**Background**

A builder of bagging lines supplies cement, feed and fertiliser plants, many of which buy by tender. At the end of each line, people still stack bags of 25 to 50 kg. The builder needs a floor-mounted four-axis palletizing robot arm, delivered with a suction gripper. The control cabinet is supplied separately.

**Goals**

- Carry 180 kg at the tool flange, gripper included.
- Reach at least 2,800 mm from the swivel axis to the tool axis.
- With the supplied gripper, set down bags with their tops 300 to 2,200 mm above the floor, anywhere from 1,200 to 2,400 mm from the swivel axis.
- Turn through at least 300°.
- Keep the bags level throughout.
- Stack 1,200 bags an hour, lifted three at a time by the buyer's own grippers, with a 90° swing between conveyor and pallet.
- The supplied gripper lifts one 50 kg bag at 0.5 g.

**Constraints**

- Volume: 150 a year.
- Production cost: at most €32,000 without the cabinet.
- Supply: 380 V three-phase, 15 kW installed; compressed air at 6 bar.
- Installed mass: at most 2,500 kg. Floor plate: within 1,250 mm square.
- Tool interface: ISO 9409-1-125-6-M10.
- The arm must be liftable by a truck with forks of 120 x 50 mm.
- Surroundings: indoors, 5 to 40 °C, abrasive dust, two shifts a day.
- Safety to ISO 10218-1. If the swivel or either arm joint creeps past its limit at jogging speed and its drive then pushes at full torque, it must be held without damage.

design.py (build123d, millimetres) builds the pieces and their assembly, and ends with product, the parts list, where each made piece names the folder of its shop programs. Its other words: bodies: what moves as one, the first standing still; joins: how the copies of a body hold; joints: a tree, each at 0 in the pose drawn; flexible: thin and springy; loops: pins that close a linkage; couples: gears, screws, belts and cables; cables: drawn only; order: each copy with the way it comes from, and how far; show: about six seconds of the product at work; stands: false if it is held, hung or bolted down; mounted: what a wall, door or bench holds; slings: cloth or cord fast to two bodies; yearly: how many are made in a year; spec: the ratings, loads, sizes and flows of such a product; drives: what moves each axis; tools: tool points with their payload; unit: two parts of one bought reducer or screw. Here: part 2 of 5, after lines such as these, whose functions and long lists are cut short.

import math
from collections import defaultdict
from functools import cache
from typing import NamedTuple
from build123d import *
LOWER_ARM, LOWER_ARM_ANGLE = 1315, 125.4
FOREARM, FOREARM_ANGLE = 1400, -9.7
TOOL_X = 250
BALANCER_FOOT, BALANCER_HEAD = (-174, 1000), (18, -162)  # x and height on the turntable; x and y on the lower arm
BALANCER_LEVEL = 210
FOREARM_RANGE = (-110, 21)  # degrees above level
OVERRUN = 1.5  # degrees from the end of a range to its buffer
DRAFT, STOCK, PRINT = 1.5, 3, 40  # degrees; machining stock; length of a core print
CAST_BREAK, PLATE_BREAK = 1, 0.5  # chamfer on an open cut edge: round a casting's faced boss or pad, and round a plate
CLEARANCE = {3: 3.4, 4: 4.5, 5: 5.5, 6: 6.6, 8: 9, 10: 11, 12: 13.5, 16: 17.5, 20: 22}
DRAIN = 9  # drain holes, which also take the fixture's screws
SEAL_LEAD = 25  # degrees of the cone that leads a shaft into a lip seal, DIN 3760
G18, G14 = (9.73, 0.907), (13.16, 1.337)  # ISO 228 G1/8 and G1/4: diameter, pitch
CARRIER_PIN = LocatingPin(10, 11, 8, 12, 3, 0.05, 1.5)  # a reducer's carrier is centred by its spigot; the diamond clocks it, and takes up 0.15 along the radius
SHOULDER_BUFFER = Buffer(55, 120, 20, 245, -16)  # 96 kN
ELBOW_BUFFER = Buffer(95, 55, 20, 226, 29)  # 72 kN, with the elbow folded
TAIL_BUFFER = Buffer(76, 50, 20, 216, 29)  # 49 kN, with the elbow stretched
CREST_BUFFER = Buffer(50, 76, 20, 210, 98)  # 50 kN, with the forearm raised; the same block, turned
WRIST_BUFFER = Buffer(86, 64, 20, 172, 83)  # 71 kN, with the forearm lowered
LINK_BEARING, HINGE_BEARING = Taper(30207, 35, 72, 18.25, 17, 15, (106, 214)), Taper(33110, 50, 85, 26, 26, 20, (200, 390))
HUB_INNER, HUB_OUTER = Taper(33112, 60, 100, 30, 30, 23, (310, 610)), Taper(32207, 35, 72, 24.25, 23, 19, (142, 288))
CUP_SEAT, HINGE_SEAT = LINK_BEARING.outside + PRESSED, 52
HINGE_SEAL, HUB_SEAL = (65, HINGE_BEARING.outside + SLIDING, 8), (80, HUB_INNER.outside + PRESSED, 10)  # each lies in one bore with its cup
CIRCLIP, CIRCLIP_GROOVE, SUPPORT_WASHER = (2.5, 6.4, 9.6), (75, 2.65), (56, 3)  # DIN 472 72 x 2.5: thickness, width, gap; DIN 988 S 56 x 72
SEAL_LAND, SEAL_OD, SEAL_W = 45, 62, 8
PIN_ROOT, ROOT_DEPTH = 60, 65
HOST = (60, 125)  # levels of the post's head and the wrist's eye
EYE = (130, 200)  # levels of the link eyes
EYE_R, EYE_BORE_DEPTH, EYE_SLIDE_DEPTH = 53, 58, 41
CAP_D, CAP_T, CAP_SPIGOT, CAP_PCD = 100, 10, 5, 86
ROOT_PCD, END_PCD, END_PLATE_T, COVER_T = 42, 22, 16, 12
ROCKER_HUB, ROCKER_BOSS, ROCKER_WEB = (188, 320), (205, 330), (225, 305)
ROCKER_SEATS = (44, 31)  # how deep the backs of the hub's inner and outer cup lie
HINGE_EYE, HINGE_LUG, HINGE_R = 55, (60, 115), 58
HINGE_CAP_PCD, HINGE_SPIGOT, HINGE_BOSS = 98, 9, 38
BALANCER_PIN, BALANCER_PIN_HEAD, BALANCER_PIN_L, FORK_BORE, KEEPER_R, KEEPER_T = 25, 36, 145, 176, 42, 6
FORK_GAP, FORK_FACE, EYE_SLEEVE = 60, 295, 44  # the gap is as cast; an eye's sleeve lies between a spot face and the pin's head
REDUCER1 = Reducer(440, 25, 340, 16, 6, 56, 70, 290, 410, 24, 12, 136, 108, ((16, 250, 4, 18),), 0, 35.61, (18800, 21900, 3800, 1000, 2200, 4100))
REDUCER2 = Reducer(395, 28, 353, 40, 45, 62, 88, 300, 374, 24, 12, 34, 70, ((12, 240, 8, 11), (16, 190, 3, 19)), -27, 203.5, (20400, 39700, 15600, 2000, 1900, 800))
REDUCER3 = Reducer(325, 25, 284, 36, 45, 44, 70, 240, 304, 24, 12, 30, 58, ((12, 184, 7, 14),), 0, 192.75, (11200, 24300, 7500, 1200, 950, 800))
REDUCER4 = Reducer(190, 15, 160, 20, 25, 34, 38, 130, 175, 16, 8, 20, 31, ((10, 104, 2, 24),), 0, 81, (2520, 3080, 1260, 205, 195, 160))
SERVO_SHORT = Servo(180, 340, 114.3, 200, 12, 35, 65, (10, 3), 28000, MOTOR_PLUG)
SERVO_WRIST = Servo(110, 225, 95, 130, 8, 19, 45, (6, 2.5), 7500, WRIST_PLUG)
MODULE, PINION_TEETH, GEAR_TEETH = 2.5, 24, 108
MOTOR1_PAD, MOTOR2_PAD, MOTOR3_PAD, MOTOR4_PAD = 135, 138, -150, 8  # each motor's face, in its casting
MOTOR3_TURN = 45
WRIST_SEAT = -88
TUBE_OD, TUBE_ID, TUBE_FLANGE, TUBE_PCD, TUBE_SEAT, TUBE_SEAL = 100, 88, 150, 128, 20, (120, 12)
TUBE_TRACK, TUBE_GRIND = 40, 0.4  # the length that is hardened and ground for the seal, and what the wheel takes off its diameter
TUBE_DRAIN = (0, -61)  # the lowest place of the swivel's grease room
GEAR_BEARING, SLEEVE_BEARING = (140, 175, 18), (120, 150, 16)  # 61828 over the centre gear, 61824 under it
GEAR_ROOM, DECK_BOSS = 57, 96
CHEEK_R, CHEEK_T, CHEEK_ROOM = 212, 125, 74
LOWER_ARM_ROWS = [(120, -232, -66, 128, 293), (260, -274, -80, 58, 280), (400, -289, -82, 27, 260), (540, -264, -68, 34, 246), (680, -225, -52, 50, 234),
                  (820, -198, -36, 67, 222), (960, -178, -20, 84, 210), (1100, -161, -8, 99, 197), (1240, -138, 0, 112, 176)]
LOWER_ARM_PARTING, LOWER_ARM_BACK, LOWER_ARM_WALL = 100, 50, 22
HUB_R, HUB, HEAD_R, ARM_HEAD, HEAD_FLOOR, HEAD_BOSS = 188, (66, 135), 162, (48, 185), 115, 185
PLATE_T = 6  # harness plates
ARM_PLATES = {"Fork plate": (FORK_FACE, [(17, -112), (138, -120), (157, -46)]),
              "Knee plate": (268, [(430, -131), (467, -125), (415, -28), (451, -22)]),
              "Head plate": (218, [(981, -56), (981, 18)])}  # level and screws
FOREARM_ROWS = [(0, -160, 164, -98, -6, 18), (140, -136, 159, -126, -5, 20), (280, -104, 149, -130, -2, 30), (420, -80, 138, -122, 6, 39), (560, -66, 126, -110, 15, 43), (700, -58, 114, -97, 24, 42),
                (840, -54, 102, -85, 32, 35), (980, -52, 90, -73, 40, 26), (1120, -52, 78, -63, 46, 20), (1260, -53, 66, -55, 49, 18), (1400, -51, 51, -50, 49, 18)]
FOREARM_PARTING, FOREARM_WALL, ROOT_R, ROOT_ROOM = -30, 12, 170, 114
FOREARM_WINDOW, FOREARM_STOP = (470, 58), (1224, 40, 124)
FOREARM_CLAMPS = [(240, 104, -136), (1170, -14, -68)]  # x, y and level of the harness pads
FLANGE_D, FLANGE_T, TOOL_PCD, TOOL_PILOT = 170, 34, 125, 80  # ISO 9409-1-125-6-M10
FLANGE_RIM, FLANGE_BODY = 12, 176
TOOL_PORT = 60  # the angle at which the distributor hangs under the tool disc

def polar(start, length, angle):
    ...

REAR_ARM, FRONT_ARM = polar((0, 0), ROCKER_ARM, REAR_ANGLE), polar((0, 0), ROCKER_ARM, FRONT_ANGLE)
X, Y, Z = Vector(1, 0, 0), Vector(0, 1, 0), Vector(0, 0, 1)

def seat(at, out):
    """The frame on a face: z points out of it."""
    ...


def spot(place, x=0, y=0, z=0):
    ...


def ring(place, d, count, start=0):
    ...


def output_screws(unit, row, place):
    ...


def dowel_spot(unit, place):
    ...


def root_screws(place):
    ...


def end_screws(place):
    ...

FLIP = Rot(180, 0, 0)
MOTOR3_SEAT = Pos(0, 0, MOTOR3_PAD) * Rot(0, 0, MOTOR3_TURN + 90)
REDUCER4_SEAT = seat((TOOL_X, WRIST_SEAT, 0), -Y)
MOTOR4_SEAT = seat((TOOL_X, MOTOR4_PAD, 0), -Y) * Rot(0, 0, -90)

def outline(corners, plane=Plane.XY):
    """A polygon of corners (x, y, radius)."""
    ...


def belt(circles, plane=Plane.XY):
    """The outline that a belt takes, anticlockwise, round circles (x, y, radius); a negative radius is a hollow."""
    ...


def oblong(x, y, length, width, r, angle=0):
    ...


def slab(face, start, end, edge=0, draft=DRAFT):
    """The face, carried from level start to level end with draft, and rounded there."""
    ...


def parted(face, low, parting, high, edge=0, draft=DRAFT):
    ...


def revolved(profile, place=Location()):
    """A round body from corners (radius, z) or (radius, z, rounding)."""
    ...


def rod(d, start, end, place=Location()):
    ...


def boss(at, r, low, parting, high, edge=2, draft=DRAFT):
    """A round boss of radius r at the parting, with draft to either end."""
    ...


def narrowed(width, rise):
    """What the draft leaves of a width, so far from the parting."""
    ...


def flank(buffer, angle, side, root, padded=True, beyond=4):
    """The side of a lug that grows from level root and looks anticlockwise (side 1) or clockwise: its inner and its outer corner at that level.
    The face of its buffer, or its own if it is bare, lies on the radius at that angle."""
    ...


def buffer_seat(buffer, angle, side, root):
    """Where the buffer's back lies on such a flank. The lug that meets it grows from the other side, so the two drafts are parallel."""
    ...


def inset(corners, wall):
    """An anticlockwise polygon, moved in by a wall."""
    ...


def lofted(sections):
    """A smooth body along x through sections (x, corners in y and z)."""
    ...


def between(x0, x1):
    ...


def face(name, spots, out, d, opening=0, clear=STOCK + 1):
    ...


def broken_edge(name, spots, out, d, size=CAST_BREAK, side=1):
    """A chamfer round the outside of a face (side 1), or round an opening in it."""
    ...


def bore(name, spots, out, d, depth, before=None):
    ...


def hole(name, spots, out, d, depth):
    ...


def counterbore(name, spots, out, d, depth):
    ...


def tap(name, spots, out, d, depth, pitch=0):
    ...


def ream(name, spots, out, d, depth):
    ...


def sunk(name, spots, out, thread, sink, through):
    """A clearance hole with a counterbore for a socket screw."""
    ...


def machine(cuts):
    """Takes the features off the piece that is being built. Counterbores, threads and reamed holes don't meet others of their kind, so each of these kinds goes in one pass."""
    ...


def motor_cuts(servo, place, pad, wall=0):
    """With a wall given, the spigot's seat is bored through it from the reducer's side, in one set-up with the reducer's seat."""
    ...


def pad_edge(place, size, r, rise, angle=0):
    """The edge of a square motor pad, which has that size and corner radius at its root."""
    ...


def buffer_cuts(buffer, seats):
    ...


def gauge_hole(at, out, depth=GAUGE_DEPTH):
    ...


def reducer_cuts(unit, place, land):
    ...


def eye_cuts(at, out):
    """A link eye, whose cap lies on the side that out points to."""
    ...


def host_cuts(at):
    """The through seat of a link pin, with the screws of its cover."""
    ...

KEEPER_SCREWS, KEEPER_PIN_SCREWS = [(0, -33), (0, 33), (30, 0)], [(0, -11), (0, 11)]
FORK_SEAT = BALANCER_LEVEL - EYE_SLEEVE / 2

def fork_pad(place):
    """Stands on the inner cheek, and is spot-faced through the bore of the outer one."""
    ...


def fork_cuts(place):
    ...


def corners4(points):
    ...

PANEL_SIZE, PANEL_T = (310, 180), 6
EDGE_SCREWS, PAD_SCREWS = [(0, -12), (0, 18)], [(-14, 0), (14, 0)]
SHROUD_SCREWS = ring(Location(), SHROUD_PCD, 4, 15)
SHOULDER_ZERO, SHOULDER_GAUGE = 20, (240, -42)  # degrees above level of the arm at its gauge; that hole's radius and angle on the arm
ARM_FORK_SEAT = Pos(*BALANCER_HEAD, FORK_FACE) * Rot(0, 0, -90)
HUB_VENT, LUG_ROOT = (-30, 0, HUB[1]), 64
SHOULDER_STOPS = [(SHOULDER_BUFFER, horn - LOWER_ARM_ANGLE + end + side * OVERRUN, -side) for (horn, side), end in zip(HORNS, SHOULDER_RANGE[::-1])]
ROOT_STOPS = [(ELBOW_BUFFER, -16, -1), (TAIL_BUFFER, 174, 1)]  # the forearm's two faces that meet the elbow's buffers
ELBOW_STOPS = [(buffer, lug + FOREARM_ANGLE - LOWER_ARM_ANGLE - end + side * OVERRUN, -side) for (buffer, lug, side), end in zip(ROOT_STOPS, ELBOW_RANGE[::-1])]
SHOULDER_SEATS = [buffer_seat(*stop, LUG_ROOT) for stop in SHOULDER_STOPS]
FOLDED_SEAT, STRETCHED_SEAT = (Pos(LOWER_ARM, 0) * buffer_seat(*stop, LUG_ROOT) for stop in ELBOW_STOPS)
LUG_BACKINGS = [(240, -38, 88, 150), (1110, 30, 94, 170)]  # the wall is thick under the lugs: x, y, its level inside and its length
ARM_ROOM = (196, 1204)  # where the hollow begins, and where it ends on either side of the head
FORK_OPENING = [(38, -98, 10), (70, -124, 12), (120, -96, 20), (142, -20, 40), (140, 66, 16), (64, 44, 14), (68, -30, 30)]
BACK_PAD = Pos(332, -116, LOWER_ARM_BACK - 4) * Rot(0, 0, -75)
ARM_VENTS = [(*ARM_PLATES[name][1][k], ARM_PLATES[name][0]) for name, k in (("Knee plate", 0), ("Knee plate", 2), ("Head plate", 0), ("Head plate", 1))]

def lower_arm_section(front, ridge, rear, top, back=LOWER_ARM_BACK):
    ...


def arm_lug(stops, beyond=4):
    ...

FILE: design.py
@cache
def lower_arm_body():
    mid = LOWER_ARM_PARTING
    fork = outline([(-38, -232, 50), (260, -236, 8), (260, -10, 20), (190, 24, 40), (160, 94, 50), (4, 92, 78), (-14, -104, 60), (-42, -136, 40)])
    with BuildPart() as body:
        add(lofted([(x, lower_arm_section(*row)) for x, *row in LOWER_ARM_ROWS]) - rod(2 * HUB_R - 6, 0, HUB[0] + 12))
        add(boss((0, 0), HUB_R, HUB[0], mid, HUB[1], 8))
        ramp = Solid.extrude(outline([(168, 300, 0), (270, 205, 0), (270, 300, 0)], Plane.XZ.offset(300)), Y * 600)
        add([slab(fork, mid, FORK_FACE + STOCK, 6, 1) - ramp, slab(fork, mid, HUB[0] + 4, 4, 1)])
        add(parted(belt([(60, 60, 108), (120, -60, 60), (250, -20, 72)]), HUB[0] + 2, mid, HUB[1] - 2, 4))
        add(boss((LOWER_ARM, 0), HEAD_R, ARM_HEAD[0], mid, ARM_HEAD[1], 5))
        add(parted(outline([(1020, 80, 10), (1020, 40, 10), (1300, 40, 10), (1292, 159, 10)]), LOWER_ARM_BACK + 12, mid, 166, 4))
        add(slab(outline([(1098, 105, 4), (1196, 103, 10), (1244, 146, 4)]), 200, HEAD_FLOOR + 5, 0, 0), mode=Mode.SUBTRACT)
        # the scoop on the motor side, where the forearm sweeps, and the elbow's stop lug in it
        scoop = outline([(640, -196, 0), (640, -280, 0), (1200, -280, 0), (1200, 200, 0), (1100, 200, 0), (920, -40, 700)])
        add(slab(scoop, LOWER_ARM_BACK - 8, LOWER_ARM_BACK + 10, 0, 0) - rod(2 * HEAD_R + 6, 0, 100, Pos(LOWER_ARM, 0)), mode=Mode.SUBTRACT)
        add(Pos(LOWER_ARM, 0) * arm_lug(ELBOW_STOPS))
        add(boss((LOWER_ARM - 214, 41), 22, 0, 0, LOWER_ARM_BACK + 6, 8, 5), mode=Mode.SUBTRACT)
        add(arm_lug(SHOULDER_STOPS, 16))  # between the turntable's two horns
        add([BACK_PAD * slab(oblong(0, 0, 70, 36, 8), 10, 0, 1), slab(oblong(*polar((0, 0), *SHOULDER_GAUGE), 36, 64, 6, SHOULDER_GAUGE[1]), LOWER_ARM_BACK + 14, LOWER_ARM_BACK - 3, 1)])
        # the recess in the head, round the boss of the rocker's pin
        add(revolved([(68, 230), (68, HEAD_BOSS + 8), (69, HEAD_BOSS - 5), (71, HEAD_FLOOR, 6), (124, HEAD_FLOOR, 10), (148, 190), (150, 230)], Pos(LOWER_ARM, 0)), mode=Mode.SUBTRACT)
        add(boss((LOWER_ARM, 0), 66, HEAD_BOSS - 10, HEAD_BOSS - 10, HEAD_BOSS + STOCK, 1))
        for level, screws in list(ARM_PLATES.values())[1:]:
            add([boss(p, 16, level - 55, level - 55, level, 1, 3) for p in screws])
        # rough seats of the two reducer carriers
        add(boss((0, 0), REDUCER2.carrier / 2 - STOCK, 20, 20, REDUCER2.output - STOCK, 3, 0), mode=Mode.SUBTRACT)
        add(boss((0, 0), 72, 60, 60, mid - 2, 8, 4), mode=Mode.SUBTRACT)
        add(boss((LOWER_ARM, 0), REDUCER3.carrier / 2 - STOCK, 20, 20, REDUCER3.output - STOCK, 3, 0), mode=Mode.SUBTRACT)
    return body.part.solid()


@cache
def lower_arm_cores():
    gap = FORK_GAP / 2
    sections = [(x, inset([corner for corner in lower_arm_section(*row, LOWER_ARM_BACK + x / 100) if corner[2]], LOWER_ARM_WALL)) for x, *row in LOWER_ARM_ROWS]
    with BuildPart() as room:
        add(lofted(sections) & between(*ARM_ROOM))
        add(rod(2 * HEAD_R - 6, 0, FORK_FACE, Pos(LOWER_ARM, 0)), mode=Mode.SUBTRACT)  # an even wall round the head
        add([slab(oblong(x, y, length, 130, 16), 0, top, 6, 0) for x, y, top, length in LUG_BACKINGS], mode=Mode.SUBTRACT)
        add(slab(oblong(692, -58, 126, 86, 28, 7), 0, 90, draft=0))  # window on the motor side
        add(Plane.YZ.location * slab(oblong(-70, 185, 150, 80, 30), 150, 210, draft=0))  # opening to the fork
        add(slab(outline([(-24, -212, 16), (210, -228, 0), (210, -40, 0), (150, -40, 10), (104, -112, 60), (-24, -150, 8)]), 96, HUB[1] - 14, draft=0))  # lightens the fork's root
        add(slab(outline([(-90, -214, 0), (172, -214, 20), (172, 220, 0), (-90, 220, 0)]), HUB[1], FORK_FACE - 24, draft=0))
        add([rod(68, low, high, Pos(*BALANCER_HEAD)) for low, high in ((HUB[1] - 1, BALANCER_LEVEL - gap), (BALANCER_LEVEL + gap, 300))] + [fork_pad(ARM_FORK_SEAT)], mode=Mode.SUBTRACT)
        add(slab(outline(FORK_OPENING), 250, FORK_FACE + PRINT, draft=0))  # reaches the third group of screws
        add(seat((104, -200, 205), -Y) * slab(oblong(0, 0, 96, 50, 24), 0, 75, draft=0))
    return [room.part.solid(), rod(PIN_ROOT - 2 * STOCK, HEAD_BOSS - ROOT_DEPTH + STOCK, HEAD_BOSS + PRINT, Pos(LOWER_ARM, 0))]


def lower_arm_cuts():
    head = Pos(LOWER_ARM, 0)
    cuts = [hole("hub vent", [HUB_VENT], Z, DRAIN, 40),
            hole("core vents", ARM_VENTS, Z, 6.8, 52), hole("drains", [(x, y, LOWER_ARM_BACK) for x, y, _ in ARM_VENTS], -Z, DRAIN, 38),
            bore("shoulder carrier", [(0, 0, HUB[0])], -Z, REDUCER2.carrier, REDUCER2.output - HUB[0]),
            face("shoulder floor", [(0, 0, REDUCER2.output)], -Z, REDUCER2.carrier - 7, 136), face("elbow floor", [(LOWER_ARM, 0, REDUCER3.output)], -Z, REDUCER3.carrier - 7),
            bore("elbow carrier", [(LOWER_ARM, 0, ARM_HEAD[0])], -Z, REDUCER3.carrier, REDUCER3.output - ARM_HEAD[0]),
            face("rocker boss", [(LOWER_ARM, 0, HEAD_BOSS)], Z, 140, 48), bore("pin seat", [(LOWER_ARM, 0, HEAD_BOSS)], Z, PIN_ROOT, ROOT_DEPTH),
            face("fork", [(76, -70, FORK_FACE)], Z, (250, 350, 0)), *fork_cuts(ARM_FORK_SEAT), broken_edge("fork opening", [(0, 0, FORK_FACE)], Z, FORK_OPENING, side=-1),
            *buffer_cuts(SHOULDER_BUFFER, SHOULDER_SEATS), *buffer_cuts(ELBOW_BUFFER, [FOLDED_SEAT]), *buffer_cuts(TAIL_BUFFER, [STRETCHED_SEAT]),
            gauge_hole((*polar((0, 0), *SHOULDER_GAUGE), LOWER_ARM_BACK - 3), -Z), gauge_hole((LOWER_ARM + HEAD_R, 0, LOWER_ARM_PARTING), X), tap("spare pad", [spot(BACK_PAD, *p) for p in PAD_SCREWS], -Z, 8, 14),
            *sunk("pin screws", root_screws(head * Pos(0, 0, REDUCER3.output) * FLIP), -Z, 6, 24, HEAD_BOSS - ROOT_DEPTH - REDUCER3.output),
            *sunk("elbow screws", output_screws(REDUCER3, REDUCER3.rows[0], head * Pos(0, 0, HEAD_FLOOR)), Z, 12, 13, HEAD_FLOOR - REDUCER3.output),
            ream("dowels", [dowel_spot(REDUCER2, Pos(0, 0, REDUCER2.output)), dowel_spot(REDUCER3, head * Pos(0, 0, REDUCER3.output))], -Z, CARRIER_PIN.seat, 16)]
    under_fork = output_screws(REDUCER2, REDUCER2.rows[0], Pos(0, 0, FORK_FACE))
    cuts.append(counterbore("room for the key", [under_fork[0], under_fork[8]], Z, 24, 26))
    for row in REDUCER2.rows:
        cuts += sunk(f"shoulder screws M{row[0]}", output_screws(REDUCER2, row, Pos(0, 0, HUB[1])), Z, row[0], 15 if row[0] == 12 else 17, HUB[1] - REDUCER2.output)
    return cuts + [tap("plate screws", [(*p, level) for p in screws], Z, 8, 12) for level, screws in ARM_PLATES.values()]


def make_lower_arm():
    with BuildPart() as arm:
        add(lower_arm_body())
        for core in lower_arm_cores():
            add(core, mode=Mode.SUBTRACT)
        machine(lower_arm_cuts())
    return arm.part


# ================================================================ forearm
ROOT_PORTS = [Vector(*polar((0, 0), 128, a), MOTOR3_PAD + 10) for a in (135, 225)]
TIP_DRAIN, ROOT_LUG = (FOREARM - 46, 0), (225, 7)
EAR_LEVELS = (-56, -2)
ROOT_PAD, ROOT_PAD_RISE = (188, 34), 20  # the elbow motor's pad: size and corner radius, and its height
STOP_SEAT, STOP_SCREWS = Pos(*FOREARM_STOP), [(-13, 0), (13, 0)]
# The forearm's own two limits. Raised, a crest on its root meets a horn of the rocker; lowered, the pedestal at its tip meets a lug of the wrist.
ROCKER_HORN, PEDESTAL_TOP_Y = 102, 52  # degrees above level of the horn's face; the seat of the wrist's buffer
CREST_STOP = (CREST_BUFFER, ROCKER_HORN - FOREARM_RANGE[1] - OVERRUN, 1)
CREST_SEAT = buffer_seat(*CREST_STOP, FOREARM_PARTING)
PEDESTAL_SEAT = Pos(FOREARM - WRIST_BUFFER.reach, PEDESTAL_TOP_Y, WRIST_BUFFER.level) * Rot(DRAFT - 90, 0, 0)


def forearm_section(low, high, back, front, bevel):
    lean, mid, drop = math.tan(math.radians(DRAFT)), FOREARM_PARTING, bevel / 2
    return [(low, mid, 0), (low + (mid - back - drop) * lean, back + drop, 10), (low + bevel, back, 8), (high - (mid - back) * lean, back, 8), (high, mid, 0),
            (high - (front - mid) * lean, front, 8), (low + bevel, front, 8), (low + (front - drop - mid) * lean, front - drop, 10)]


def root_lug(stop, heel, padded=False):
    """A lug, from its flank back to two corners (radius, angle), and the ear that joins it to the forearm's root."""
    (buffer, angle, side), (inner, outer) = stop, flank(*stop, FOREARM_PARTING, padded)
    back = [(*polar((0, 0), *corner), 8) for corner in heel]
    feet = [(*polar((0, 0), ROOT_R - 10, a), 6) for a in (heel[1][1] - side * 12, angle + side * 8)]
    ear = outline([(*polar((0, 0), heel[0][0] - 6, angle - side * (1 + 5 * padded)), 6), (*polar((0, 0), heel[0][0] - 6, heel[0][1]), 6), *feet])
    return [*parted(outline([inner, outer, *back]), FOREARM_PARTING - 4, FOREARM_PARTING, buffer.level + buffer.axial / 2, 1), *parted(ear, EAR_LEVELS[0], FOREARM_PARTING, EAR_LEVELS[1], 3, 3)]


@cache
def forearm_body():
    mid = FOREARM_PARTING
    with BuildPart() as body:
        add(lofted([(x, forearm_section(*row)) for x, *row in FOREARM_ROWS]))
        add(revolved([(0, STOCK), (ROOT_R - 1, STOCK, 2), (ROOT_R, mid), (ROOT_R - 2, -108, 14), (141, MOTOR3_PAD + 10, 10), (0, MOTOR3_PAD + 10)]))
        add(slab(oblong(0, 0, ROOT_PAD[0], *ROOT_PAD, MOTOR3_TURN), MOTOR3_PAD + ROOT_PAD_RISE, MOTOR3_PAD - STOCK, 2))
        add(boss((FOREARM, 0), HINGE_R - 1, -HINGE_EYE + 2, mid, HINGE_EYE - 2, 3))
        add(boss((FOREARM, 0), HINGE_BOSS, -HINGE_EYE - STOCK, mid, HINGE_EYE + STOCK, 1))
        add([slab(outline(corners), 30, HINGE_EYE - 3, 1) for corners in ([(1283, -47, 2), (1390, -47, 2), (1390, 18, 2)], [(1306, 47, 2), (1390, -25, 2), (1390, 47, 2)])])  # webs that run out from the eye
        edge = PEDESTAL_TOP_Y + (WRIST_BUFFER.level - mid) * math.tan(math.radians(DRAFT))
        add(slab(oblong(PEDESTAL_SEAT.position.X, edge - 23, WRIST_BUFFER.radial + 6, 46, 7), mid, FOREARM_STOP[2] + STOCK, 2))
        # the lug that stops the folded elbow, with its buttress
        add([root_lug(ROOT_STOPS[0], [(276, -8), (178, 3)])[1], slab(oblong(*ROOT_LUG, 46, 96, 6, 8), -10, 44, 4, 1)])
        add([*root_lug(ROOT_STOPS[1], [(258, 166), (180, 152)]), *root_lug(CREST_STOP, [(238, 65), (188, 47)], padded=True)])
        add([slab(oblong(x, y, 58, 32, 8), level + 16, level - STOCK, 1, 3) for x, y, level in FOREARM_CLAMPS])
    return body.part.solid()


@cache
def forearm_cores():
    r, spigot = REDUCER3.spigot / 2 - STOCK, SERVO_SHORT.spigot / 2 - STOCK
    with BuildPart() as room:
        add(lofted([(x, inset(forearm_section(*row), FOREARM_WALL)) for x, *row in FOREARM_ROWS]) & between(100, 1325))
        add(rod(2 * ROOT_R - 6, -200, 50), mode=Mode.SUBTRACT)
        add([slab(oblong(210, -12, 180, 170, 16), 20, -34, 6, 0), slab(oblong(FOREARM_STOP[0], 50, 140, 110, 16), 60, 16, 6, 0)], mode=Mode.SUBTRACT)  # the wall is thick under lug and pedestal
        add(slab(oblong(*FOREARM_WINDOW, 112, 66, 10), -20, 20 + PRINT, draft=0))
        add(slab(oblong(880, 32, 66, 60, 10), -60, -85 - PRINT, draft=0))
    gears = revolved([(0, PRINT), (r, PRINT), (r, -ROOT_ROOM, 4), (spigot, -ROOT_ROOM), (spigot, MOTOR3_PAD - PRINT), (0, MOTOR3_PAD - PRINT)])
    return [room.part.solid(), gears, rod(HINGE_SEAT - 2 * STOCK, -HINGE_EYE - PRINT, HINGE_EYE + PRINT, Pos(FOREARM, 0))]


def forearm_cuts():
    window = [(FOREARM_WINDOW[0] + dx, FOREARM_WINDOW[1] + dy, 13) for dx in (-26, 26) for dy in (-43, 43)]
    return [tap("grease ports", ROOT_PORTS, -Z, 10, 30, 1), hole("drain", [(*TIP_DRAIN, HINGE_EYE - 2)], Z, DRAIN, HINGE_EYE), hole("drain", [(*TIP_DRAIN, 2 - HINGE_EYE)], -Z, DRAIN, HINGE_EYE),
            *reducer_cuts(REDUCER3, Location(), REDUCER3.flange + 2), *motor_cuts(SERVO_SHORT, MOTOR3_SEAT, 242, -MOTOR3_PAD - ROOT_ROOM), gauge_hole((0, ROOT_R, FOREARM_PARTING), Y),
            face("hinge eye", [(FOREARM, 0, HINGE_EYE)], Z, 2 * HINGE_BOSS + 4), face("hinge eye", [(FOREARM, 0, -HINGE_EYE)], -Z, 2 * HINGE_BOSS + 4),
            bore("hinge pin", [(FOREARM, 0, HINGE_EYE)], Z, HINGE_SEAT, HINGE_EYE + 1), bore("hinge pin", [(FOREARM, 0, -HINGE_EYE)], -Z, HINGE_SEAT, HINGE_EYE + 1),
            tap("set screw", [(FOREARM, HINGE_R - 1, 0)], Y, 8, HINGE_R - HINGE_SEAT / 2 + 2), face("stop pad", [FOREARM_STOP], Z, (128, 64, 0)),
            tap("stop screws", [spot(STOP_SEAT, *p) for p in STOP_SCREWS], Z, 8, 22), *buffer_cuts(WRIST_BUFFER, [PEDESTAL_SEAT]), *buffer_cuts(CREST_BUFFER, [CREST_SEAT]),
            *[face("harness pad", [p], -Z, (66, 40, 0)) for p in FOREARM_CLAMPS], tap("plate screws", [spot(Pos(*p), *q) for p in FOREARM_CLAMPS for q in PAD_SCREWS], -Z, 6, 12),
            tap("window screws", window, Z, 6, 20), pad_edge(MOTOR3_SEAT, *ROOT_PAD, ROOT_PAD_RISE, MOTOR3_TURN)]


def make_forearm():
    with BuildPart() as arm:
        add(forearm_body())
        for core in forearm_cores():
            add(core, mode=Mode.SUBTRACT)
        machine(forearm_cuts())
    return arm.part


# ================================================================ rocker and links
ROCKER_PARTING, LINK_PARTING = sum(ROCKER_WEB) / 2, sum(EYE) / 2
ROCKER_HUB_R, ROCKER_PAD_TURN = 66, 100
ROCKER_PAD = Pos(225, 232, ROCKER_WEB[1] + 4) * Rot(0, 0, ROCKER_PAD_TURN)
ROCKER_ARM_POCKETS, ROCKER_POCKET_DEPTH = [[(-296, 132, 19), (-108, 50, 38)], [(98, 76, 35), (258, 190, 21)]], 26
ROCKER_BAR_POCKETS = [[(-274, 182, 17), (-120, 166, 15), (-56, 172, 15)], [(16, 180, 13), (176, 216, 13)]]
CIRCLIP_LEVEL = ROCKER_HUB[1] - ROCKER_SEATS[1] - SUPPORT_WASHER[1] - CIRCLIP[0]  # a circlip backs the outer cup, so that both seats are bored from one side
ROCKER_DRAINS = [(-280, 121), (-125, 49), (108, 75), (240, 172)]
LINK_SHANK, UPPER_LINK_H, UPPER_POCKET, UPPER_POCKET_PITCH = 22, 62, (215, 36), 245
REAR_LINK_SAG = 122  # the bow clears the lower arm's head, also with the shoulder's rear buffer squeezed
REAR_LINK_W, REAR_POCKET = 100, (2.9, 15.9, 70)  # the pockets: degrees from the middle, and width
REAR_RADIUS = ((LOWER_ARM / 2) ** 2 + REAR_LINK_SAG ** 2) / (2 * REAR_LINK_SAG)
REAR_CENTRE = (LOWER_ARM / 2, REAR_LINK_SAG - REAR_RADIUS)

@cache
def rocker_body():
    low, high = ROCKER_WEB
    web = belt([(0, 0, 62), (*FRONT_ARM, 44), (-110, 1104, -900), (*REAR_ARM, 44)])
    window = outline([(-196, 130, 5), (2, 62, 40), (176, 186, 5), (10, 142, 300)])
    with BuildPart() as body:
        add(parted(web, low, ROCKER_PARTING, high, 4))
        add([slab(window, level, ROCKER_PARTING - side * 0.5, 0, 1) for side, level in ((1, high + 1), (-1, low - 1))], mode=Mode.SUBTRACT)
        # the links pull beside the web and bend both arms across it, so these have a full back
        for side, level, pockets in ((1, high, ROCKER_ARM_POCKETS + ROCKER_BAR_POCKETS), (-1, low, ROCKER_BAR_POCKETS)):
            add([slab(belt(circles), level + side, level - side * ROCKER_POCKET_DEPTH, 5, 8) for circles in pockets], mode=Mode.SUBTRACT)
        add(boss((0, 0), ROCKER_HUB_R, ROCKER_HUB[0] - STOCK, ROCKER_PARTING, ROCKER_HUB[1] + STOCK))
        add([boss(p, 49, ROCKER_BOSS[0] - STOCK, ROCKER_PARTING, ROCKER_BOSS[1] + STOCK, 5) for p in (REAR_ARM, FRONT_ARM)])
        add(ROCKER_PAD * slab(oblong(0, 0, 44, 24, 8), -8, STOCK, 1))
        # the horn that stops the raised forearm, on a foot that spreads its load along the top bar
        horn = outline([*flank(CREST_BUFFER._replace(radial=64, reach=203), ROCKER_HORN, -1, ROCKER_PARTING, False, 5), (-94, 222, 10), (-106, 166, 8), (-80, 160, 20)])
        add([slab(horn, ROCKER_PARTING, CREST_BUFFER.level - CREST_BUFFER.axial / 2), slab(oblong(-72, 170, 120, 44, 12), ROCKER_PARTING, 196, 8)])
    return body.part.solid()


def rocker_cores():
    hub = rod(HUB_OUTER.outside - 2 * STOCK, ROCKER_HUB[0], ROCKER_HUB[1] + PRINT) + rod(HUB_INNER.outside - 2 * STOCK, ROCKER_HUB[0] - PRINT, ROCKER_HUB[0] + ROCKER_SEATS[0] - STOCK)
    bevel = outline([(209, ROCKER_PARTING, 0), (209, 232, 0), (250, 160, 0), (250 + PRINT, 160, 0), (250 + PRINT, ROCKER_PARTING, 0)], Plane.YZ.offset(-115))  # of the horn's root
    return [hub, Solid.extrude(bevel, X * 85), *[rod(PIN_ROOT - 2 * STOCK, ROCKER_BOSS[0] - PRINT, ROCKER_BOSS[0] + ROOT_DEPTH - STOCK, Pos(*p)) for p in (REAR_ARM, FRONT_ARM)]]


def rocker_cuts():
    inner, outer = (Vector(0, 0, z) for z in ROCKER_HUB)
    bosses, half = [(*p, ROCKER_BOSS[0]) for p in (REAR_ARM, FRONT_ARM)], (outer - inner).Z / 2 + 1
    screws = [s for p in (REAR_ARM, FRONT_ARM) for s in root_screws(Pos(*p, ROCKER_BOSS[1]))]
    return [hole("drains", [(*p, ROCKER_WEB[1] - 24) for p in ROCKER_DRAINS], Z, DRAIN, ROCKER_WEB[1] - ROCKER_WEB[0] - 22), face("hub", [outer], Z, 138, 54), bore("outer bearing", [outer], Z, CUP_SEAT, half), face("harness pad", [ROCKER_PAD.position], Z, (54, 34, ROCKER_PAD_TURN)),
            face("hub", [inner], -Z, 138, 88), bore("inner bearing", [inner], -Z, HUB_SEAL[1], ROCKER_SEATS[0]), bore("outer bearing", [inner + Z * ROCKER_SEATS[0]], -Z, CUP_SEAT, half - ROCKER_SEATS[0]),
            face("circlip groove", [(0, 0, CIRCLIP_LEVEL)], Z, CIRCLIP_GROOVE[0], clear=CIRCLIP_GROOVE[1]), face("boss tops", [(*p, ROCKER_BOSS[1]) for p in (REAR_ARM, FRONT_ARM)], Z, 104),
            *[broken_edge("hub", [p], out, narrowed(2 * ROCKER_HUB_R, p.Z - ROCKER_PARTING)) for p, out in ((outer, Z), (inner, -Z))],
            face("bosses", bosses, -Z, 104, 48), bore("pin seats", bosses, -Z, PIN_ROOT, ROOT_DEPTH),
            *sunk("pin screws", screws, Z, 6, 34, ROCKER_BOSS[1] - ROCKER_BOSS[0] - ROOT_DEPTH), tap("cap screws", ring(Pos(outer), CAP_PCD, 6, 30), Z, 6, 15),
            tap("plate screws", [spot(ROCKER_PAD, *p) for p in PAD_SCREWS], Z, 6, 12)]


def make_rocker():
    with BuildPart() as rocker:
        add(rocker_body())
        add(rocker_cores(), mode=Mode.SUBTRACT)
        machine(rocker_cuts())
    return rocker.part


def link_body(length, shank, pockets):
    with BuildPart() as body:
        add(parted(shank, LINK_PARTING - LINK_SHANK, LINK_PARTING, LINK_PARTING + LINK_SHANK, 4))
        add([slab(pocket, LINK_PARTING + side * (LINK_SHANK + 1), LINK_PARTING + side * 8, 5, 10) for pocket in pockets for side in (1, -1)], mode=Mode.SUBTRACT)
        add([boss((x, 0), EYE_R, EYE[0] - STOCK, LINK_PARTING, EYE[1] + STOCK) for x in (0, length)])
    return body.part.solid()


def link_cores(length):
    return [rod(SEAL_OD - 2 * STOCK, EYE[0] - PRINT, EYE[1] + PRINT, Pos(x, 0)) for x in (0, length)]


@cache
def upper_link_body():
    blend = 200
    neck = UPPER_LINK_H / 2 + blend
    shank = belt([(0, 0, 48), (112, -neck, -blend), (FOREARM - 112, -neck, -blend), (FOREARM, 0, 48), (FOREARM - 112, neck, -blend), (112, neck, -blend)])
    length, width = UPPER_POCKET
    middles = [FOREARM / 2 + k * UPPER_POCKET_PITCH for k in range(-2, 3)]
    return link_body(FOREARM, shank, [belt([(x + side * (length - width) / 2, 0, width / 2) for side in (-1, 1)]) for x in middles])


@cache
def rear_link_body():
    end = math.degrees(math.asin(LOWER_ARM / 2 / REAR_RADIUS))

    def band(start, stop, width):
        with BuildSketch() as sketch:
            SlotArc(Edge.make_three_point_arc(*[polar(REAR_CENTRE, REAR_RADIUS, 90 + a) for a in (start, (start + stop) / 2, stop)]), width)
        return sketch.sketch.face()

    near, far, width = REAR_POCKET
    return link_body(LOWER_ARM, band(-end, end, REAR_LINK_W), [band(side * near, side * far, width) for side in (1, -1)])


def link_drains(places):
    return hole("drains", [(*p, LINK_PARTING + 8) for p in places], Z, 5, 17)


def upper_link_cuts():
    return [link_drains([(FOREARM / 2 + side * x, 0) for side in (1, -1) for x in (400, 580)]), *eye_cuts((0, 0), -Z), *eye_cuts((FOREARM, 0), Z)]


def rear_link_cuts():
    drains = link_drains([polar(REAR_CENTRE, REAR_RADIUS, 90 + side * a) for side in (1, -1) for a in REAR_POCKET[:2]])
    return [drains, *eye_cuts((0, 0), Z), *eye_cuts((LOWER_ARM, 0), -Z)]


def make_upper_link():
    with BuildPart() as link:
        add(upper_link_body())
        add(link_cores(FOREARM), mode=Mode.SUBTRACT)
        machine(upper_link_cuts())
    return link.part


def make_rear_link():
    with BuildPart() as link:
        add(rear_link_body())
        add(link_cores(LOWER_ARM), mode=Mode.SUBTRACT)
        machine(rear_link_cuts())
    return link.part


# ================================================================ wrist housing
CUP_R, CUP_BOTTOM, GEAR_ROOF, FRAME = 113, -52, -18, (64, 112)
FRAME_RELIEF = 34  # the frame is relieved only this high, for the cutter that faces the motor's pad, and has its full thickness above
WRIST_PORT, WRIST_VENT = Vector(TOOL_X, -28, CUP_R + 1), Vector(TOOL_X - 66, -5, 0)
WRIST_PAD = Pos(TOOL_X - 35, 20, -CUP_R - 2) * FLIP
STAY_PAD, STAY_SCREWS = Pos(TOOL_X, -72, -100) * FLIP, [(-7, 0), (7, 0)]
WRIST_LUG = Rot(0, 0, FOREARM_RANGE[0] - OVERRUN) * Pos(-FOREARM, 0) * PEDESTAL_SEAT * Pos(0, 0, WRIST_BUFFER.height)  # where the buffer's face arrives


@cache
def wrist_casting():
    upright, spigot = Pos(TOOL_X, 0) * Rot(-90, 0, 0), SERVO_WRIST.spigot / 2 - STOCK
    side = outline([(0, -50, 4), (262, -50, 10), (290, 70, 200), (372, 236, 10), (300, 302, 10), (86, 62, 60), (0, 40, 4)])
    with BuildPart() as wrist:
        add(revolved([(0, WRIST_SEAT - STOCK), (96, WRIST_SEAT - STOCK, 2), (98, CUP_BOTTOM - 2, 6), (CUP_R, CUP_BOTTOM, 10), (CUP_R - 1, 215), (0, 215)], upright))
        rim = outline([(64, -130, 0), (64, -52, 60), (150, 30, 80), (196, 80, 0), (196, 130, 0), (260, 130, 0), (260, -130, 0)], Plane.YZ.offset(100))
        add(Solid.extrude(rim, X * 300), mode=Mode.SUBTRACT)
        add(slab(oblong(150, 130, 180, 270, 12), -66, 130, draft=0), mode=Mode.SUBTRACT)  # open toward the forearm
        add(parted(side, FRAME[0], sum(FRAME) / 2, FRAME[1], 4))
        add(parted(outline([(0, -50, 4), (TOOL_X - 4, -50, 4), (TOOL_X - 4, 56, 4), (0, 46, 4)]), -110, -90, -70, 4))
        add(slab(outline([(68, -48, 5), (190, -48, 5), (190, -18, 5), (74, -24, 5)]), -80, 80, draft=0))
        top, foot = (spot(WRIST_LUG, x, 4 - WRIST_BUFFER.axial / 2) for x in (1 - WRIST_BUFFER.radial / 2, WRIST_BUFFER.radial / 2 + 10))
        add(slab(outline([(foot.X, foot.Y, 5), (150, foot.Y, 8), (215, top.Y - 6, 5), (top.X, top.Y, 6)]), top.Z, WRIST_BUFFER.level - WRIST_BUFFER.axial / 2, 1))  # stop lug, as large as its buffer
        add(revolved([(0, -5), (CUP_R - 12, -5, 8), (CUP_R - 12, FRAME_RELIEF, 10), (0, FRAME_RELIEF)], upright) - slab(oblong(TOOL_X, 100, 300, 300, 10), FRAME[0] + 14, 200, draft=0), mode=Mode.SUBTRACT)
        add(rod(2 * CUP_R - 24, FRAME_RELIEF - 14, 230, upright) - slab(oblong(TOOL_X, 100, 300, 400, 10), FRAME[0] - 1, 200, draft=0), mode=Mode.SUBTRACT)
        add(slab(outline([(72, -26, 10), (226, -26, 16), (336, 226, 8), (286, 262, 8)]), FRAME[1] + 4, FRAME[1] - 12, 4, 10), mode=Mode.SUBTRACT)
        add(slab(belt([(140, 26, 17), (184, 16, 8), (222, 100, 22)]), 130, 40, draft=0), mode=Mode.SUBTRACT)
        add(MOTOR4_SEAT * slab(oblong(0, 0, 114, 114, 22), 18, -STOCK, 1, 0))
        add([boss((0, 0), HINGE_R, *sorted(side * z for z in (HINGE_LUG[0], 88, HINGE_LUG[1] + STOCK))) for side in (1, -1)])
        add(boss(FRONT_ARM, 56, HOST[0] - STOCK, 88, HOST[1] + STOCK))
        add(boss((WRIST_PORT.X, WRIST_PORT.Y), 12, 90, 90, WRIST_PORT.Z, 1))
        add([WRIST_PAD * slab(oblong(0, 0, 58, 32, 8), -22, STOCK, 1), STAY_PAD * slab(oblong(0, 0, 28, 16, 5), -8, STOCK, 1)])
        add(slab(oblong(96, -10, 62, 32, 8), -112, -104, 3, 10), mode=Mode.SUBTRACT)
        # gear room and cored seats
        add(revolved([(0, -130), (REDUCER4.spigot / 2 - STOCK, -130), (REDUCER4.spigot / 2 - STOCK, GEAR_ROOF, 8), (spigot, GEAR_ROOF), (spigot, 30), (0, 30)], upright), mode=Mode.SUBTRACT)
        add([rod(HINGE_BEARING.outside - 2 * STOCK, -130, 130), rod(PIN_ROOT - 2 * STOCK, 40, 140, Pos(*FRONT_ARM))], mode=Mode.SUBTRACT)
    return wrist.part.solid()


def wrist_cuts():
    cuts = [*reducer_cuts(REDUCER4, REDUCER4_SEAT, 200), *motor_cuts(SERVO_WRIST, MOTOR4_SEAT, 146, MOTOR4_PAD - GEAR_ROOF),
            face("stay pad", [STAY_PAD.position], -Z, (38, 22, 0)), tap("stay screws", [spot(STAY_PAD, *p) for p in STAY_SCREWS], -Z, 5, 11.5),
            *host_cuts(FRONT_ARM), tap("grease port", [WRIST_PORT], Z, 10, 40, 1), tap("grease vent", [WRIST_VENT], Y, 10, 16, 1),
            face("bracket pad", [WRIST_PAD.position], -Z, (66, 40, 0)), tap("bracket screws", [spot(WRIST_PAD, *p) for p in PAD_SCREWS], -Z, 6, 12)]
    for out in (Z, -Z):
        lug = out * HINGE_LUG[1]
        cuts += [face("lug", [lug], out, 2 * HINGE_R + 4, 74), bore("bearing seat", [lug], out, HINGE_SEAL[1], HINGE_LUG[1] - HINGE_LUG[0] + 1),
                 tap("cap screws", ring(seat(lug, out), HINGE_CAP_PCD, 6, 30), out, 6, 15)]
    return cuts


def make_wrist_housing():
    with BuildPart() as wrist:
        add(wrist_casting())
        machine(wrist_cuts())
    return wrist.part


# ================================================================ turned pieces
class Turned(NamedTuple):
    """Steps (diameter, from z, to z) of a turned piece, in rising z."""
    outside: list
    inside: list = []
    grooves: list = []
    land: float = None  # the diameter whose upper end enters a lip seal


def contour(steps, side, land=None, edge=0.5):
    """The corners (radius, z) of an outside (side 1) or a bore (side -1), with a chamfer on each edge that stands out."""
    points = []
    for k, (d, start, end) in enumerate(steps):
        r, before, after = d / 2, steps[k - 1][0] if k else None, steps[k + 1][0] if k + 1 < len(steps) else None
        free = [other is None or side * (d - other) > 2.5 * edge for other in (before, after)]
        points += ([(r - side * edge, start), (r, start + edge)] if free[0] else [(r, start)]) if d else [(0, start)]
        deep, angle = (round(1 + d / 60, 1), SEAL_LEAD) if d == land else (edge, 45)
        points += ([(r, end - round(deep / math.tan(math.radians(angle)), 2)), (r - side * deep, end)] if free[1] else [(r, end)]) if d else [(0, end)]
    return points


def turned_piece(shape, cuts=()):
    inside = shape.inside or [(0, shape.outside[0][1], shape.outside[-1][2])]
    with BuildPart() as piece:
        with BuildSketch(Plane.XZ):
            Polygon(*contour(shape.outside, 1, shape.land), *contour(inside, -1)[::-1], align=None)
            for d, start, end in shape.grooves:
                with Locations((d / 2, start)):
                    Rectangle(d, end - start, align=Align.MIN, mode=Mode.SUBTRACT)
        revolve(axis=Axis.Z)
        machine(cuts)
    return piece.part


SHIM = 0.5  # picked at assembly, to set each pair of bearings: under the cap, or in the rocker's hub under the outer cone
EYE_GAP = EYE[0] - HOST[1]
EYE_CUPS = (EYE[1] - EYE_BORE_DEPTH - HOST[1], EYE[1] - CAP_SPIGOT - SHIM - HOST[1])  # the backs of a link's two outer rings, from the pin's seat
EYE_STACK = (EYE_CUPS[0] + LINK_BEARING.width - LINK_BEARING.cone, EYE_CUPS[1] - LINK_BEARING.width + LINK_BEARING.cone)
HUB_CUPS = (ROCKER_HUB[0] + ROCKER_SEATS[0] - HEAD_BOSS, ROCKER_HUB[1] - ROCKER_SEATS[1] - HEAD_BOSS)
HUB_STACK = (HUB_CUPS[0] - HUB_INNER.width, HUB_CUPS[1] + HUB_OUTER.width)
HUB_SHOULDER = HUB_STACK[1] - HUB_OUTER.cone - SHIM
HINGE_CUP = HINGE_LUG[1] - HINGE_SPIGOT - SHIM
EASY, DRAW = 0.02, 0.5  # g6, on a journal that the cones slide onto; what a pin is short, so that its screws draw it tight
JOURNAL, HUB_JOURNAL = LINK_BEARING.bore - EASY, HUB_INNER.bore - EASY
TIGHT = 0.02  # k6, on a journal that takes a pressed ring
O_RING, O_RING_GROOVE, O_RING_ROOM = 3, 2.4, 4
SLIDE, SPIGOT_PLAY, END_PLAY = 0.04, 0.03, 0.2  # play of a pin or cap in its bore, of a drive's h7 spigot in its H7 seat, and between two shoulders

LINK_PIN = Turned([(PIN_ROOT - SLIDE, -ROOT_DEPTH, 0), (SEAL_LAND, 0, EYE_STACK[0]), (JOURNAL, EYE_STACK[0], EYE_STACK[1] - DRAW)])
ROCKER_PIN = Turned([(PIN_ROOT - SLIDE, DRAW - ROOT_DEPTH, 0), (HUB_SEAL[0], 0, HUB_STACK[0]), (HUB_JOURNAL, HUB_STACK[0], HUB_CUPS[0] + 2), (50, HUB_CUPS[0] + 2, HUB_CUPS[1] - 12),
                     (44, HUB_CUPS[1] - 12, HUB_SHOULDER), (JOURNAL, HUB_SHOULDER, HUB_STACK[1] - DRAW)], land=HUB_SEAL[0])
HINGE_SHOULDER, HINGE_END = HINGE_EYE - END_PLAY / 2, HINGE_CUP - 1.5  # the two spacers centre the pin by its shoulders; the set screw bears in its waist
HINGE_PIN = Turned([(HINGE_BEARING.bore + TIGHT, -HINGE_END, -HINGE_SHOULDER), (HINGE_SEAT - EASY, -HINGE_SHOULDER, HINGE_SHOULDER), (HINGE_BEARING.bore + TIGHT, HINGE_SHOULDER, HINGE_END)],
                   grooves=[(HINGE_SEAT - 2, -5, 5)])
FORK_PIN_HEAD = FORK_SEAT + EYE_SLEEVE + END_PLAY - FORK_FACE
FORK_PIN = Turned([(BALANCER_PIN - SLIDE, -BALANCER_PIN_L, FORK_PIN_HEAD), (BALANCER_PIN_HEAD - SLIDE, FORK_PIN_HEAD, 0)])
END_PLATE = Turned([(SEAL_LAND, 0, END_PLATE_T)], land=SEAL_LAND)
PIN_COVER = Turned([(CAP_D, 0, COVER_T)])
RING_CAP = Turned([(CUP_SEAT - SLIDE, -CAP_SPIGOT, 0), (CAP_D, 0, CAP_T)], [(57, -CAP_SPIGOT, CAP_T - SEAL_W), (SEAL_OD, CAP_T - SEAL_W, CAP_T)])
HINGE_CAP = Turned([(HINGE_BEARING.outside - SLIDE, -HINGE_SPIGOT, 0), (2 * HINGE_R, 0, CAP_T)], [(71, -HINGE_SPIGOT, -2), (0, -2, CAP_T)])
EYE_SPACER_L, HINGE_SPACER_L = EYE_STACK[1] - EYE_STACK[0] - 2 * LINK_BEARING.cone, HINGE_CUP - HINGE_BEARING.width - HINGE_EYE
EYE_SPACER = Turned([(44, 0, EYE_SPACER_L)], [(LINK_BEARING.bore + 0.2, 0, EYE_SPACER_L)])
HINGE_SPACER = Turned([(HINGE_SEAL[0], 0, HINGE_SPACER_L)], [(HINGE_BEARING.bore + 0.2, 0, HINGE_SPACER_L)], land=HINGE_SEAL[0])
TUBE_FLANGE_T, TUBE_L, TUBE_RING = TUBE_SEAT - O_RING_GROOVE, 190, TUBE_FLANGE - 2 * O_RING_ROOM  # the O-ring sits round a step of the flange
CABLE_TUBE = Turned([(TUBE_FLANGE - 0.1, 0, TUBE_FLANGE_T), (TUBE_RING, TUBE_FLANGE_T, TUBE_SEAT - END_PLAY), (TUBE_OD + TUBE_GRIND, TUBE_SEAT - END_PLAY, TUBE_L - TUBE_TRACK), (TUBE_OD, TUBE_L - TUBE_TRACK, TUBE_L)],
                    [(TUBE_ID, 0, TUBE_L)], land=TUBE_OD)
TOOL_FLANGE = Turned([(FLANGE_D, 0, FLANGE_RIM), (FLANGE_BODY, FLANGE_RIM, FLANGE_T + 3)], [(TOOL_PILOT, 0, 8), (40, 8, FLANGE_T), (REDUCER4.carrier, FLANGE_T, FLANGE_T + 3)])
TOOL_DOWEL, TOOL_OUTLET = polar((0, 0), TOOL_PCD / 2, -60), polar((0, 0), TOOL_PCD / 2, TOOL_PORT)
GEAR_Z, GEAR_W, GEAR_PCD, PINION_Z, PINION_W, PINION_L, PINION_HUB, BACKLASH = 28, 22, 120, 26, 26, 94, 52, 0.12
PINION_FLOOR = MOTOR1_PAD - SERVO_SHORT.shaft_l - PINION_Z
GEAR_HUB = (GEAR_ROOM - GEAR_Z, GEAR_ROOM - GEAR_Z + GEAR_BEARING[2])
CENTRE_GEAR = Turned([(MODULE * (GEAR_TEETH + 2), 0, GEAR_W), (GEAR_BEARING[0] + 8, GEAR_W, GEAR_HUB[0]), (GEAR_BEARING[0] + TIGHT, *GEAR_HUB)], [(REDUCER1.sun, 0, 4), (TUBE_OD + 4, 4, GEAR_HUB[1])])
PINION = Turned([(MODULE * (PINION_TEETH + 2), 0, PINION_W), (PINION_HUB, PINION_W, PINION_L)], [(0, 0, PINION_FLOOR), (SERVO_SHORT.shaft, PINION_FLOOR, PINION_L)])
KEYWAY = (SERVO_SHORT.key[0], SERVO_SHORT.shaft / 2 + SERVO_SHORT.key[1] + 0.3, PINION_FLOOR + 7)  # DIN 6885: width, reach from the axis, lower end
KEYWAY_RELIEF = 12  # a cross hole at the keyway's blind end, in which the slotting tool runs out


def pin_cuts(shape):
    return [tap("root screws", root_screws(Pos(0, 0, shape.outside[0][1]) * FLIP), -Z, 6, 17), tap("end plate screws", end_screws(Pos(0, 0, shape.outside[-1][2])), Z, 5, 12)]


def fork_pin_cuts():
    return [tap("keeper screws", [(*p, 0) for p in KEEPER_PIN_SCREWS], Z, 5, 13)]


def hinge_pin_cuts():
    return [tap("puller thread", [(0, 0, HINGE_END)], Z, 10, 20)]


def end_plate_cuts():
    return sunk("screws", end_screws(Pos(0, 0, END_PLATE_T)), Z, 5, 5.5, END_PLATE_T)


def pin_cover_cuts():
    top = Pos(0, 0, COVER_T)
    return sunk("screws", ring(top, CAP_PCD, 6, 30) + root_screws(top), Z, 6, 6.5, COVER_T)


def cap_cuts(pcd):
    return sunk("screws", ring(Pos(0, 0, CAP_T), pcd, 6, 30), Z, 6, 6, CAP_T)


def cable_tube_cuts():
    return [tap("screws", ring(Location(), TUBE_PCD, 4, 45), -Z, 6, 11), tap("grease drain", [(*TUBE_DRAIN, 0)], -Z, G18[0], TUBE_SEAT + 2, G18[1])]


def tool_flange_cuts():
    return [*sunk("carrier screws", output_screws(REDUCER4, REDUCER4.rows[0], FLIP), -Z, 10, 12, FLANGE_T), tap("tool screws", ring(FLIP, TOOL_PCD, 6, 30), -Z, 10, 18),
            ream("tool dowel", [(*TOOL_DOWEL, 0)], -Z, 10, 18), ream("carrier dowel", [dowel_spot(REDUCER4, Pos(0, 0, FLANGE_T) * FLIP)], Z, CARRIER_PIN.seat, 14),
            gauge_hole((0, FLANGE_D / 2, FLANGE_RIM / 2), Y)]


def centre_gear_cuts():
    return sunk("screws", ring(Pos(0, 0, GEAR_HUB[1]), GEAR_PCD, 8), Z, 6, 14, GEAR_HUB[1] - 4)


def pinion_cuts():
    return sunk("shaft screw", [(0, 0, 0)], -Z, 8, 9, PINION_FLOOR) + [hole("keyway relief", [(PINION_HUB / 2, 0, KEYWAY[2])], X, KEYWAY_RELIEF, PINION_HUB / 4)]


def make_link_pin():
    return turned_piece(LINK_PIN, pin_cuts(LINK_PIN))


def make_rocker_pin():
    return turned_piece(ROCKER_PIN, pin_cuts(ROCKER_PIN))


def make_hinge_pin():
    return turned_piece(HINGE_PIN, hinge_pin_cuts())


def make_balancer_pin():
    return turned_piece(FORK_PIN, fork_pin_cuts())


def make_end_plate():
    return turned_piece(END_PLATE, end_plate_cuts())


def make_pin_cover():
    return turned_piece(PIN_COVER, pin_cover_cuts())


def make_ring_cap():
    return turned_piece(RING_CAP, cap_cuts(CAP_PCD))


def make_hinge_cap():
    return turned_piece(HINGE_CAP, cap_cuts(HINGE_CAP_PCD))


def make_eye_spacer():
    return turned_piece(EYE_SPACER)


def make_hinge_spacer():
    return turned_piece(HINGE_SPACER)


def make_cable_tube():
    return turned_piece(CABLE_TUBE, cable_tube_cuts())


def make_tool_flange():
    return turned_piece(TOOL_FLANGE, tool_flange_cuts())


def make_tube_liner():
    """A bell mouth in each end of the cable tube, for the sleeves to slide on."""
    r, wall, length, lip = TUBE_ID / 2 - 0.15, 2.5, 30, 10
    with BuildPart() as liner:
        add(revolved([(r - wall, -length, 1), (r, -length, 1), (r, 0), (r + 8.5, 0), (r + 8.5, lip, 1.5), (r - wall, lip, 9)]))
    return liner.part


def tooth_gaps(teeth, width):
    """What the hob takes out: involute flanks of 20 degrees, with a tooth on +x."""
    pitch_r = MODULE * teeth / 2
    base_r, root_r = pitch_r * math.cos(math.radians(20)), pitch_r - 1.25 * MODULE
    involute = lambda r: math.tan(math.acos(base_r / r)) - math.acos(base_r / r)
    half = lambda r: math.degrees((math.pi * MODULE / 2 + BACKLASH) / (2 * pitch_r) - involute(pitch_r) + involute(max(r, base_r)))
    low = max(base_r, root_r + 0.3 * MODULE)
    radii = [low + (pitch_r + 1.2 * MODULE - low) * k / 4 for k in range(5)]
    flanks = [[Vector(*polar((0, 0), r, side * half(r))) for r in radii] for side in (1, -1)]
    roots = [Vector(*polar((0, 0), root_r, side * half(low) * 0.8)) for side in (1, -1)]
    gap = Face(Wire([*map(Edge.make_spline, flanks), *Wire.make_polygon([flanks[0][0], *roots, flanks[1][0]], close=False).edges(), Edge.make_line(flanks[0][-1], flanks[1][-1])]))
    gap = Pos(0, 0, -1) * Solid.extrude(gap, Z * (width + 2))
    return [Rot(0, 0, 360 * (k + 0.5) / teeth) * gap for k in range(teeth)]


def make_centre_gear():
    with BuildPart() as gear:
        add(turned_piece(CENTRE_GEAR, centre_gear_cuts()))
        add(tooth_gaps(GEAR_TEETH, GEAR_W), mode=Mode.SUBTRACT)
    return gear.part


def make_pinion():
    width, reach, low = KEYWAY
    with BuildPart() as pinion:
        add(turned_piece(PINION, pinion_cuts()))
        add(tooth_gaps(PINION_TEETH, PINION_W), mode=Mode.SUBTRACT)
        with Locations((0, 0, low)):
            Box(reach, width, PINION_L, align=(Align.MIN, Align.CENTER, Align.MIN), mode=Mode.SUBTRACT)
    return pinion.part


# ================================================================ pieces cut from sheet and plate
class Plate(NamedTuple):
    """A flat piece: its outline, openings (outlines), cut holes (x, y, diameter), tapped holes (x, y, thread) and reamed ones."""
    thickness: float
    corners: list
    openings: list = []
    holes: list = []
    tapped: list = []
    reamed: list = []


def frame(x0, y0, x1, y1, r):
    return [(x0, y0, r), (x1, y0, r), (x1, y1, r), (x0, y1, r)]


def centred(at, size, r):
    return frame(at[0] - size[0] / 2, at[1] - size[1] / 2, at[0] + size[0] / 2, at[1] + size[1] / 2, r)


def flat_piece(plate, cuts=()):
    with BuildPart() as piece:
        with BuildSketch():
            add(outline(plate.corners))
            for opening in plate.openings:
                add(outline(opening), mode=Mode.SUBTRACT)
            for x, y, d in plate.holes + plate.tapped + plate.reamed:
                with Locations((x, y)):
                    Circle(d / 2, mode=Mode.SUBTRACT)
        extrude(amount=plate.thickness)
        machine(cuts)
    return piece.part


def upper_edge(plate):
    return [broken_edge("outline", [(0, 0, plate.thickness)], Z, plate.corners, PLATE_BREAK)]


CLAMP_EARS, CLAMP_T = 27, 2.5
# the harness clamps on each plate: x, y and the way that the harness runs
CLAMPS = {"Fork plate": [(51, -64, -6)], "Knee plate": [(387, -88, 10), (508, -67, 10)], "Head plate": [(930, -23, 3), (1050, -18, 3)], "Edge plate": [(84, -12, 0)],
          "Corner plate": [(-72, 10, -25)], "Clamp plate": [(0, 44, 0)], "Elbow bracket": [(0, 100, 90), (-96, -2, 8)], "Wrist bracket": [(-60, 14, 90)],
          "Base bracket": [(-36, 0, 90), (36, 0, 90)], "Tub plate": [(-36, 38, -18), (42, -36, 0)]}


def clamp_holes(name):
    return [(*polar((x, y), CLAMP_EARS, angle + side * 90), 5) for x, y, angle in CLAMPS[name] for side in (1, -1)]


def harness_plate(name, corners, screws, thread):
    return Plate(PLATE_T, corners, holes=[(*p, CLEARANCE[thread]) for p in screws], tapped=clamp_holes(name))


FORK_PLATE = harness_plate("Fork plate", [(-4, -140, 4), (84, -140, 3), (84, -134, 2), (154, -134, 6), (172, -30, 6), (104, -10, 10), (104, 22, 12), (4, 22, 8)], ARM_PLATES["Fork plate"][1], 8)
KNEE_PLATE = harness_plate("Knee plate", [(378, -156, 12), (540, -127, 12), (517, 2, 4), (355, -27, 4)], ARM_PLATES["Knee plate"][1], 8)
HEAD_PLATE = harness_plate("Head plate", [(916, -72, 8), (1070, -64, 8), (1065, 36, 8), (911, 28, 8)], ARM_PLATES["Head plate"][1], 8)
EDGE_PLATE_CUT = harness_plate("Edge plate", frame(-14, -47, 98, 30, 4), EDGE_SCREWS, 6)  # its lower edge passes over the swivel stop
CORNER_PLATE_CUT = harness_plate("Corner plate", [(26, -12, 4), (26, 14, 4), (-40, 14, 6), (-52, 50, 8), (-72, 46, 8), (-98, -14, 8), (-84, -28, 8), (-60, -12, 8)], PAD_SCREWS, 6)
CLAMP_PLATE = harness_plate("Clamp plate", frame(-23, -11, 23, 82, 5), PAD_SCREWS, 6)
ELBOW_BRACKET = harness_plate("Elbow bracket", [(-108, -42, 5), (-76, -42, 5), (-56, -14, 5), (37, -14, 5), (37, 118, 5), (-37, 118, 5), (-37, 34, 5), (-116, 34, 5)], PAD_SCREWS, 6)
TUB_PLATE = harness_plate("Tub plate", [(-56, 0, 5), (28, -72, 5), (56, -72, 5), (56, 0, 5), (-16, 76, 5), (-56, 76, 5)], PAD_SCREWS, 6)
SHROUD_COVER = Plate(2, frame(-CHEEK_R + 1, -CHEEK_R + 1, CHEEK_R - 1, CHEEK_R - 1, CHEEK_R - 1.5), holes=[(0, 0, REDUCER2.spigot + 2)] + [(p.X, p.Y, CLEARANCE[4]) for p in SHROUD_SCREWS])
KEEPER = Plate(KEEPER_T, [(-19, -KEEPER_R, 2), (KEEPER_R, -KEEPER_R, KEEPER_R - 1), (KEEPER_R, KEEPER_R, KEEPER_R - 1), (-19, KEEPER_R, 2)], holes=[(*p, CLEARANCE[5]) for p in KEEPER_SCREWS + KEEPER_PIN_SCREWS])

# the wrist bracket's shelf is folded up along its edge y = SHELF_Y
BRACKET_T, BRACKET_R, SHELF_Y, SHELF_H, SHELF_X = PLATE_T, PLATE_T, 32, 60, (-20, 86)
WRIST_BRACKET = Plate(BRACKET_T, [(-98, -14, 5), (SHELF_X[1], -14, 5), (SHELF_X[1], SHELF_Y, 0), (SHELF_X[0], SHELF_Y, 0), (SHELF_X[0], 26, 3), (-98, 26, 5)],
                      holes=[(*p, CLEARANCE[6]) for p in PAD_SCREWS], tapped=clamp_holes("Wrist bracket"))
SHELF_HOLES = [(0, 42, 16.2), (32, 42, 16.2), (66, 42, 16.2)]  # x, height, diameter: two air unions and the user's socket

# the base bracket reaches in from the panel, and anchors both sleeves ahead of the swivel; its foot is folded up along y = ANCHOR_Y
ANCHOR_Y, ANCHOR_H, ANCHOR_X, ANCHOR_LEVEL = 160, 44, (-90, 10), -48
BASE_BRACKET = Plate(BRACKET_T, [(ANCHOR_X[0], -14, 5), (74, -14, 5), (74, 16, 5), (ANCHOR_X[1], 80, 20), (ANCHOR_X[1], ANCHOR_Y, 0), (ANCHOR_X[0], ANCHOR_Y, 0)], tapped=clamp_holes("Base bracket"))
ANCHOR_HOLES = [(x, 32, CLEARANCE[6]) for x in (-74, -6)]

POWER_SOCKET, POWER_FLANGE, POWER_CUTOUT, POWER_SCREWS, POWER_H, HOOD_H = (22, 34), (140, 43), (112, 35), corners4([(65, 16)]), 27, 76  # size 24 B of EN 175301-801
POWER_LOCKS, HOOD_EAR = [(0, 28), (0, -28)], 8
SIGNAL_SOCKET, SIGNAL_SCREWS, SIGNAL_H = (-90, 34), corners4([(20, 20)]), 24
PANEL_UNIONS, DRAIN_UNION, EARTH_STUD = [(112, 20), (112, -14)], (112, -48), (112, 52)
BOARD, BOARD_SIZE, BOARD_HOLES, BOARD_PLUG, BOARD_T, STANDOFF = (-72, -36), (90, 50), corners4([(40, 20)]), (32, 0), 1.6, 12
CELL_HOLDER, HATCH_SCREWS = (-34, 5), corners4([(54, 18)])
BATTERY_COVER = Plate(PANEL_T, frame(-61, -32, 61, 32, 5), holes=[(*p, CLEARANCE[4]) for p in HATCH_SCREWS], tapped=[(*p, 3) for p in BOARD_HOLES])  # carries the board
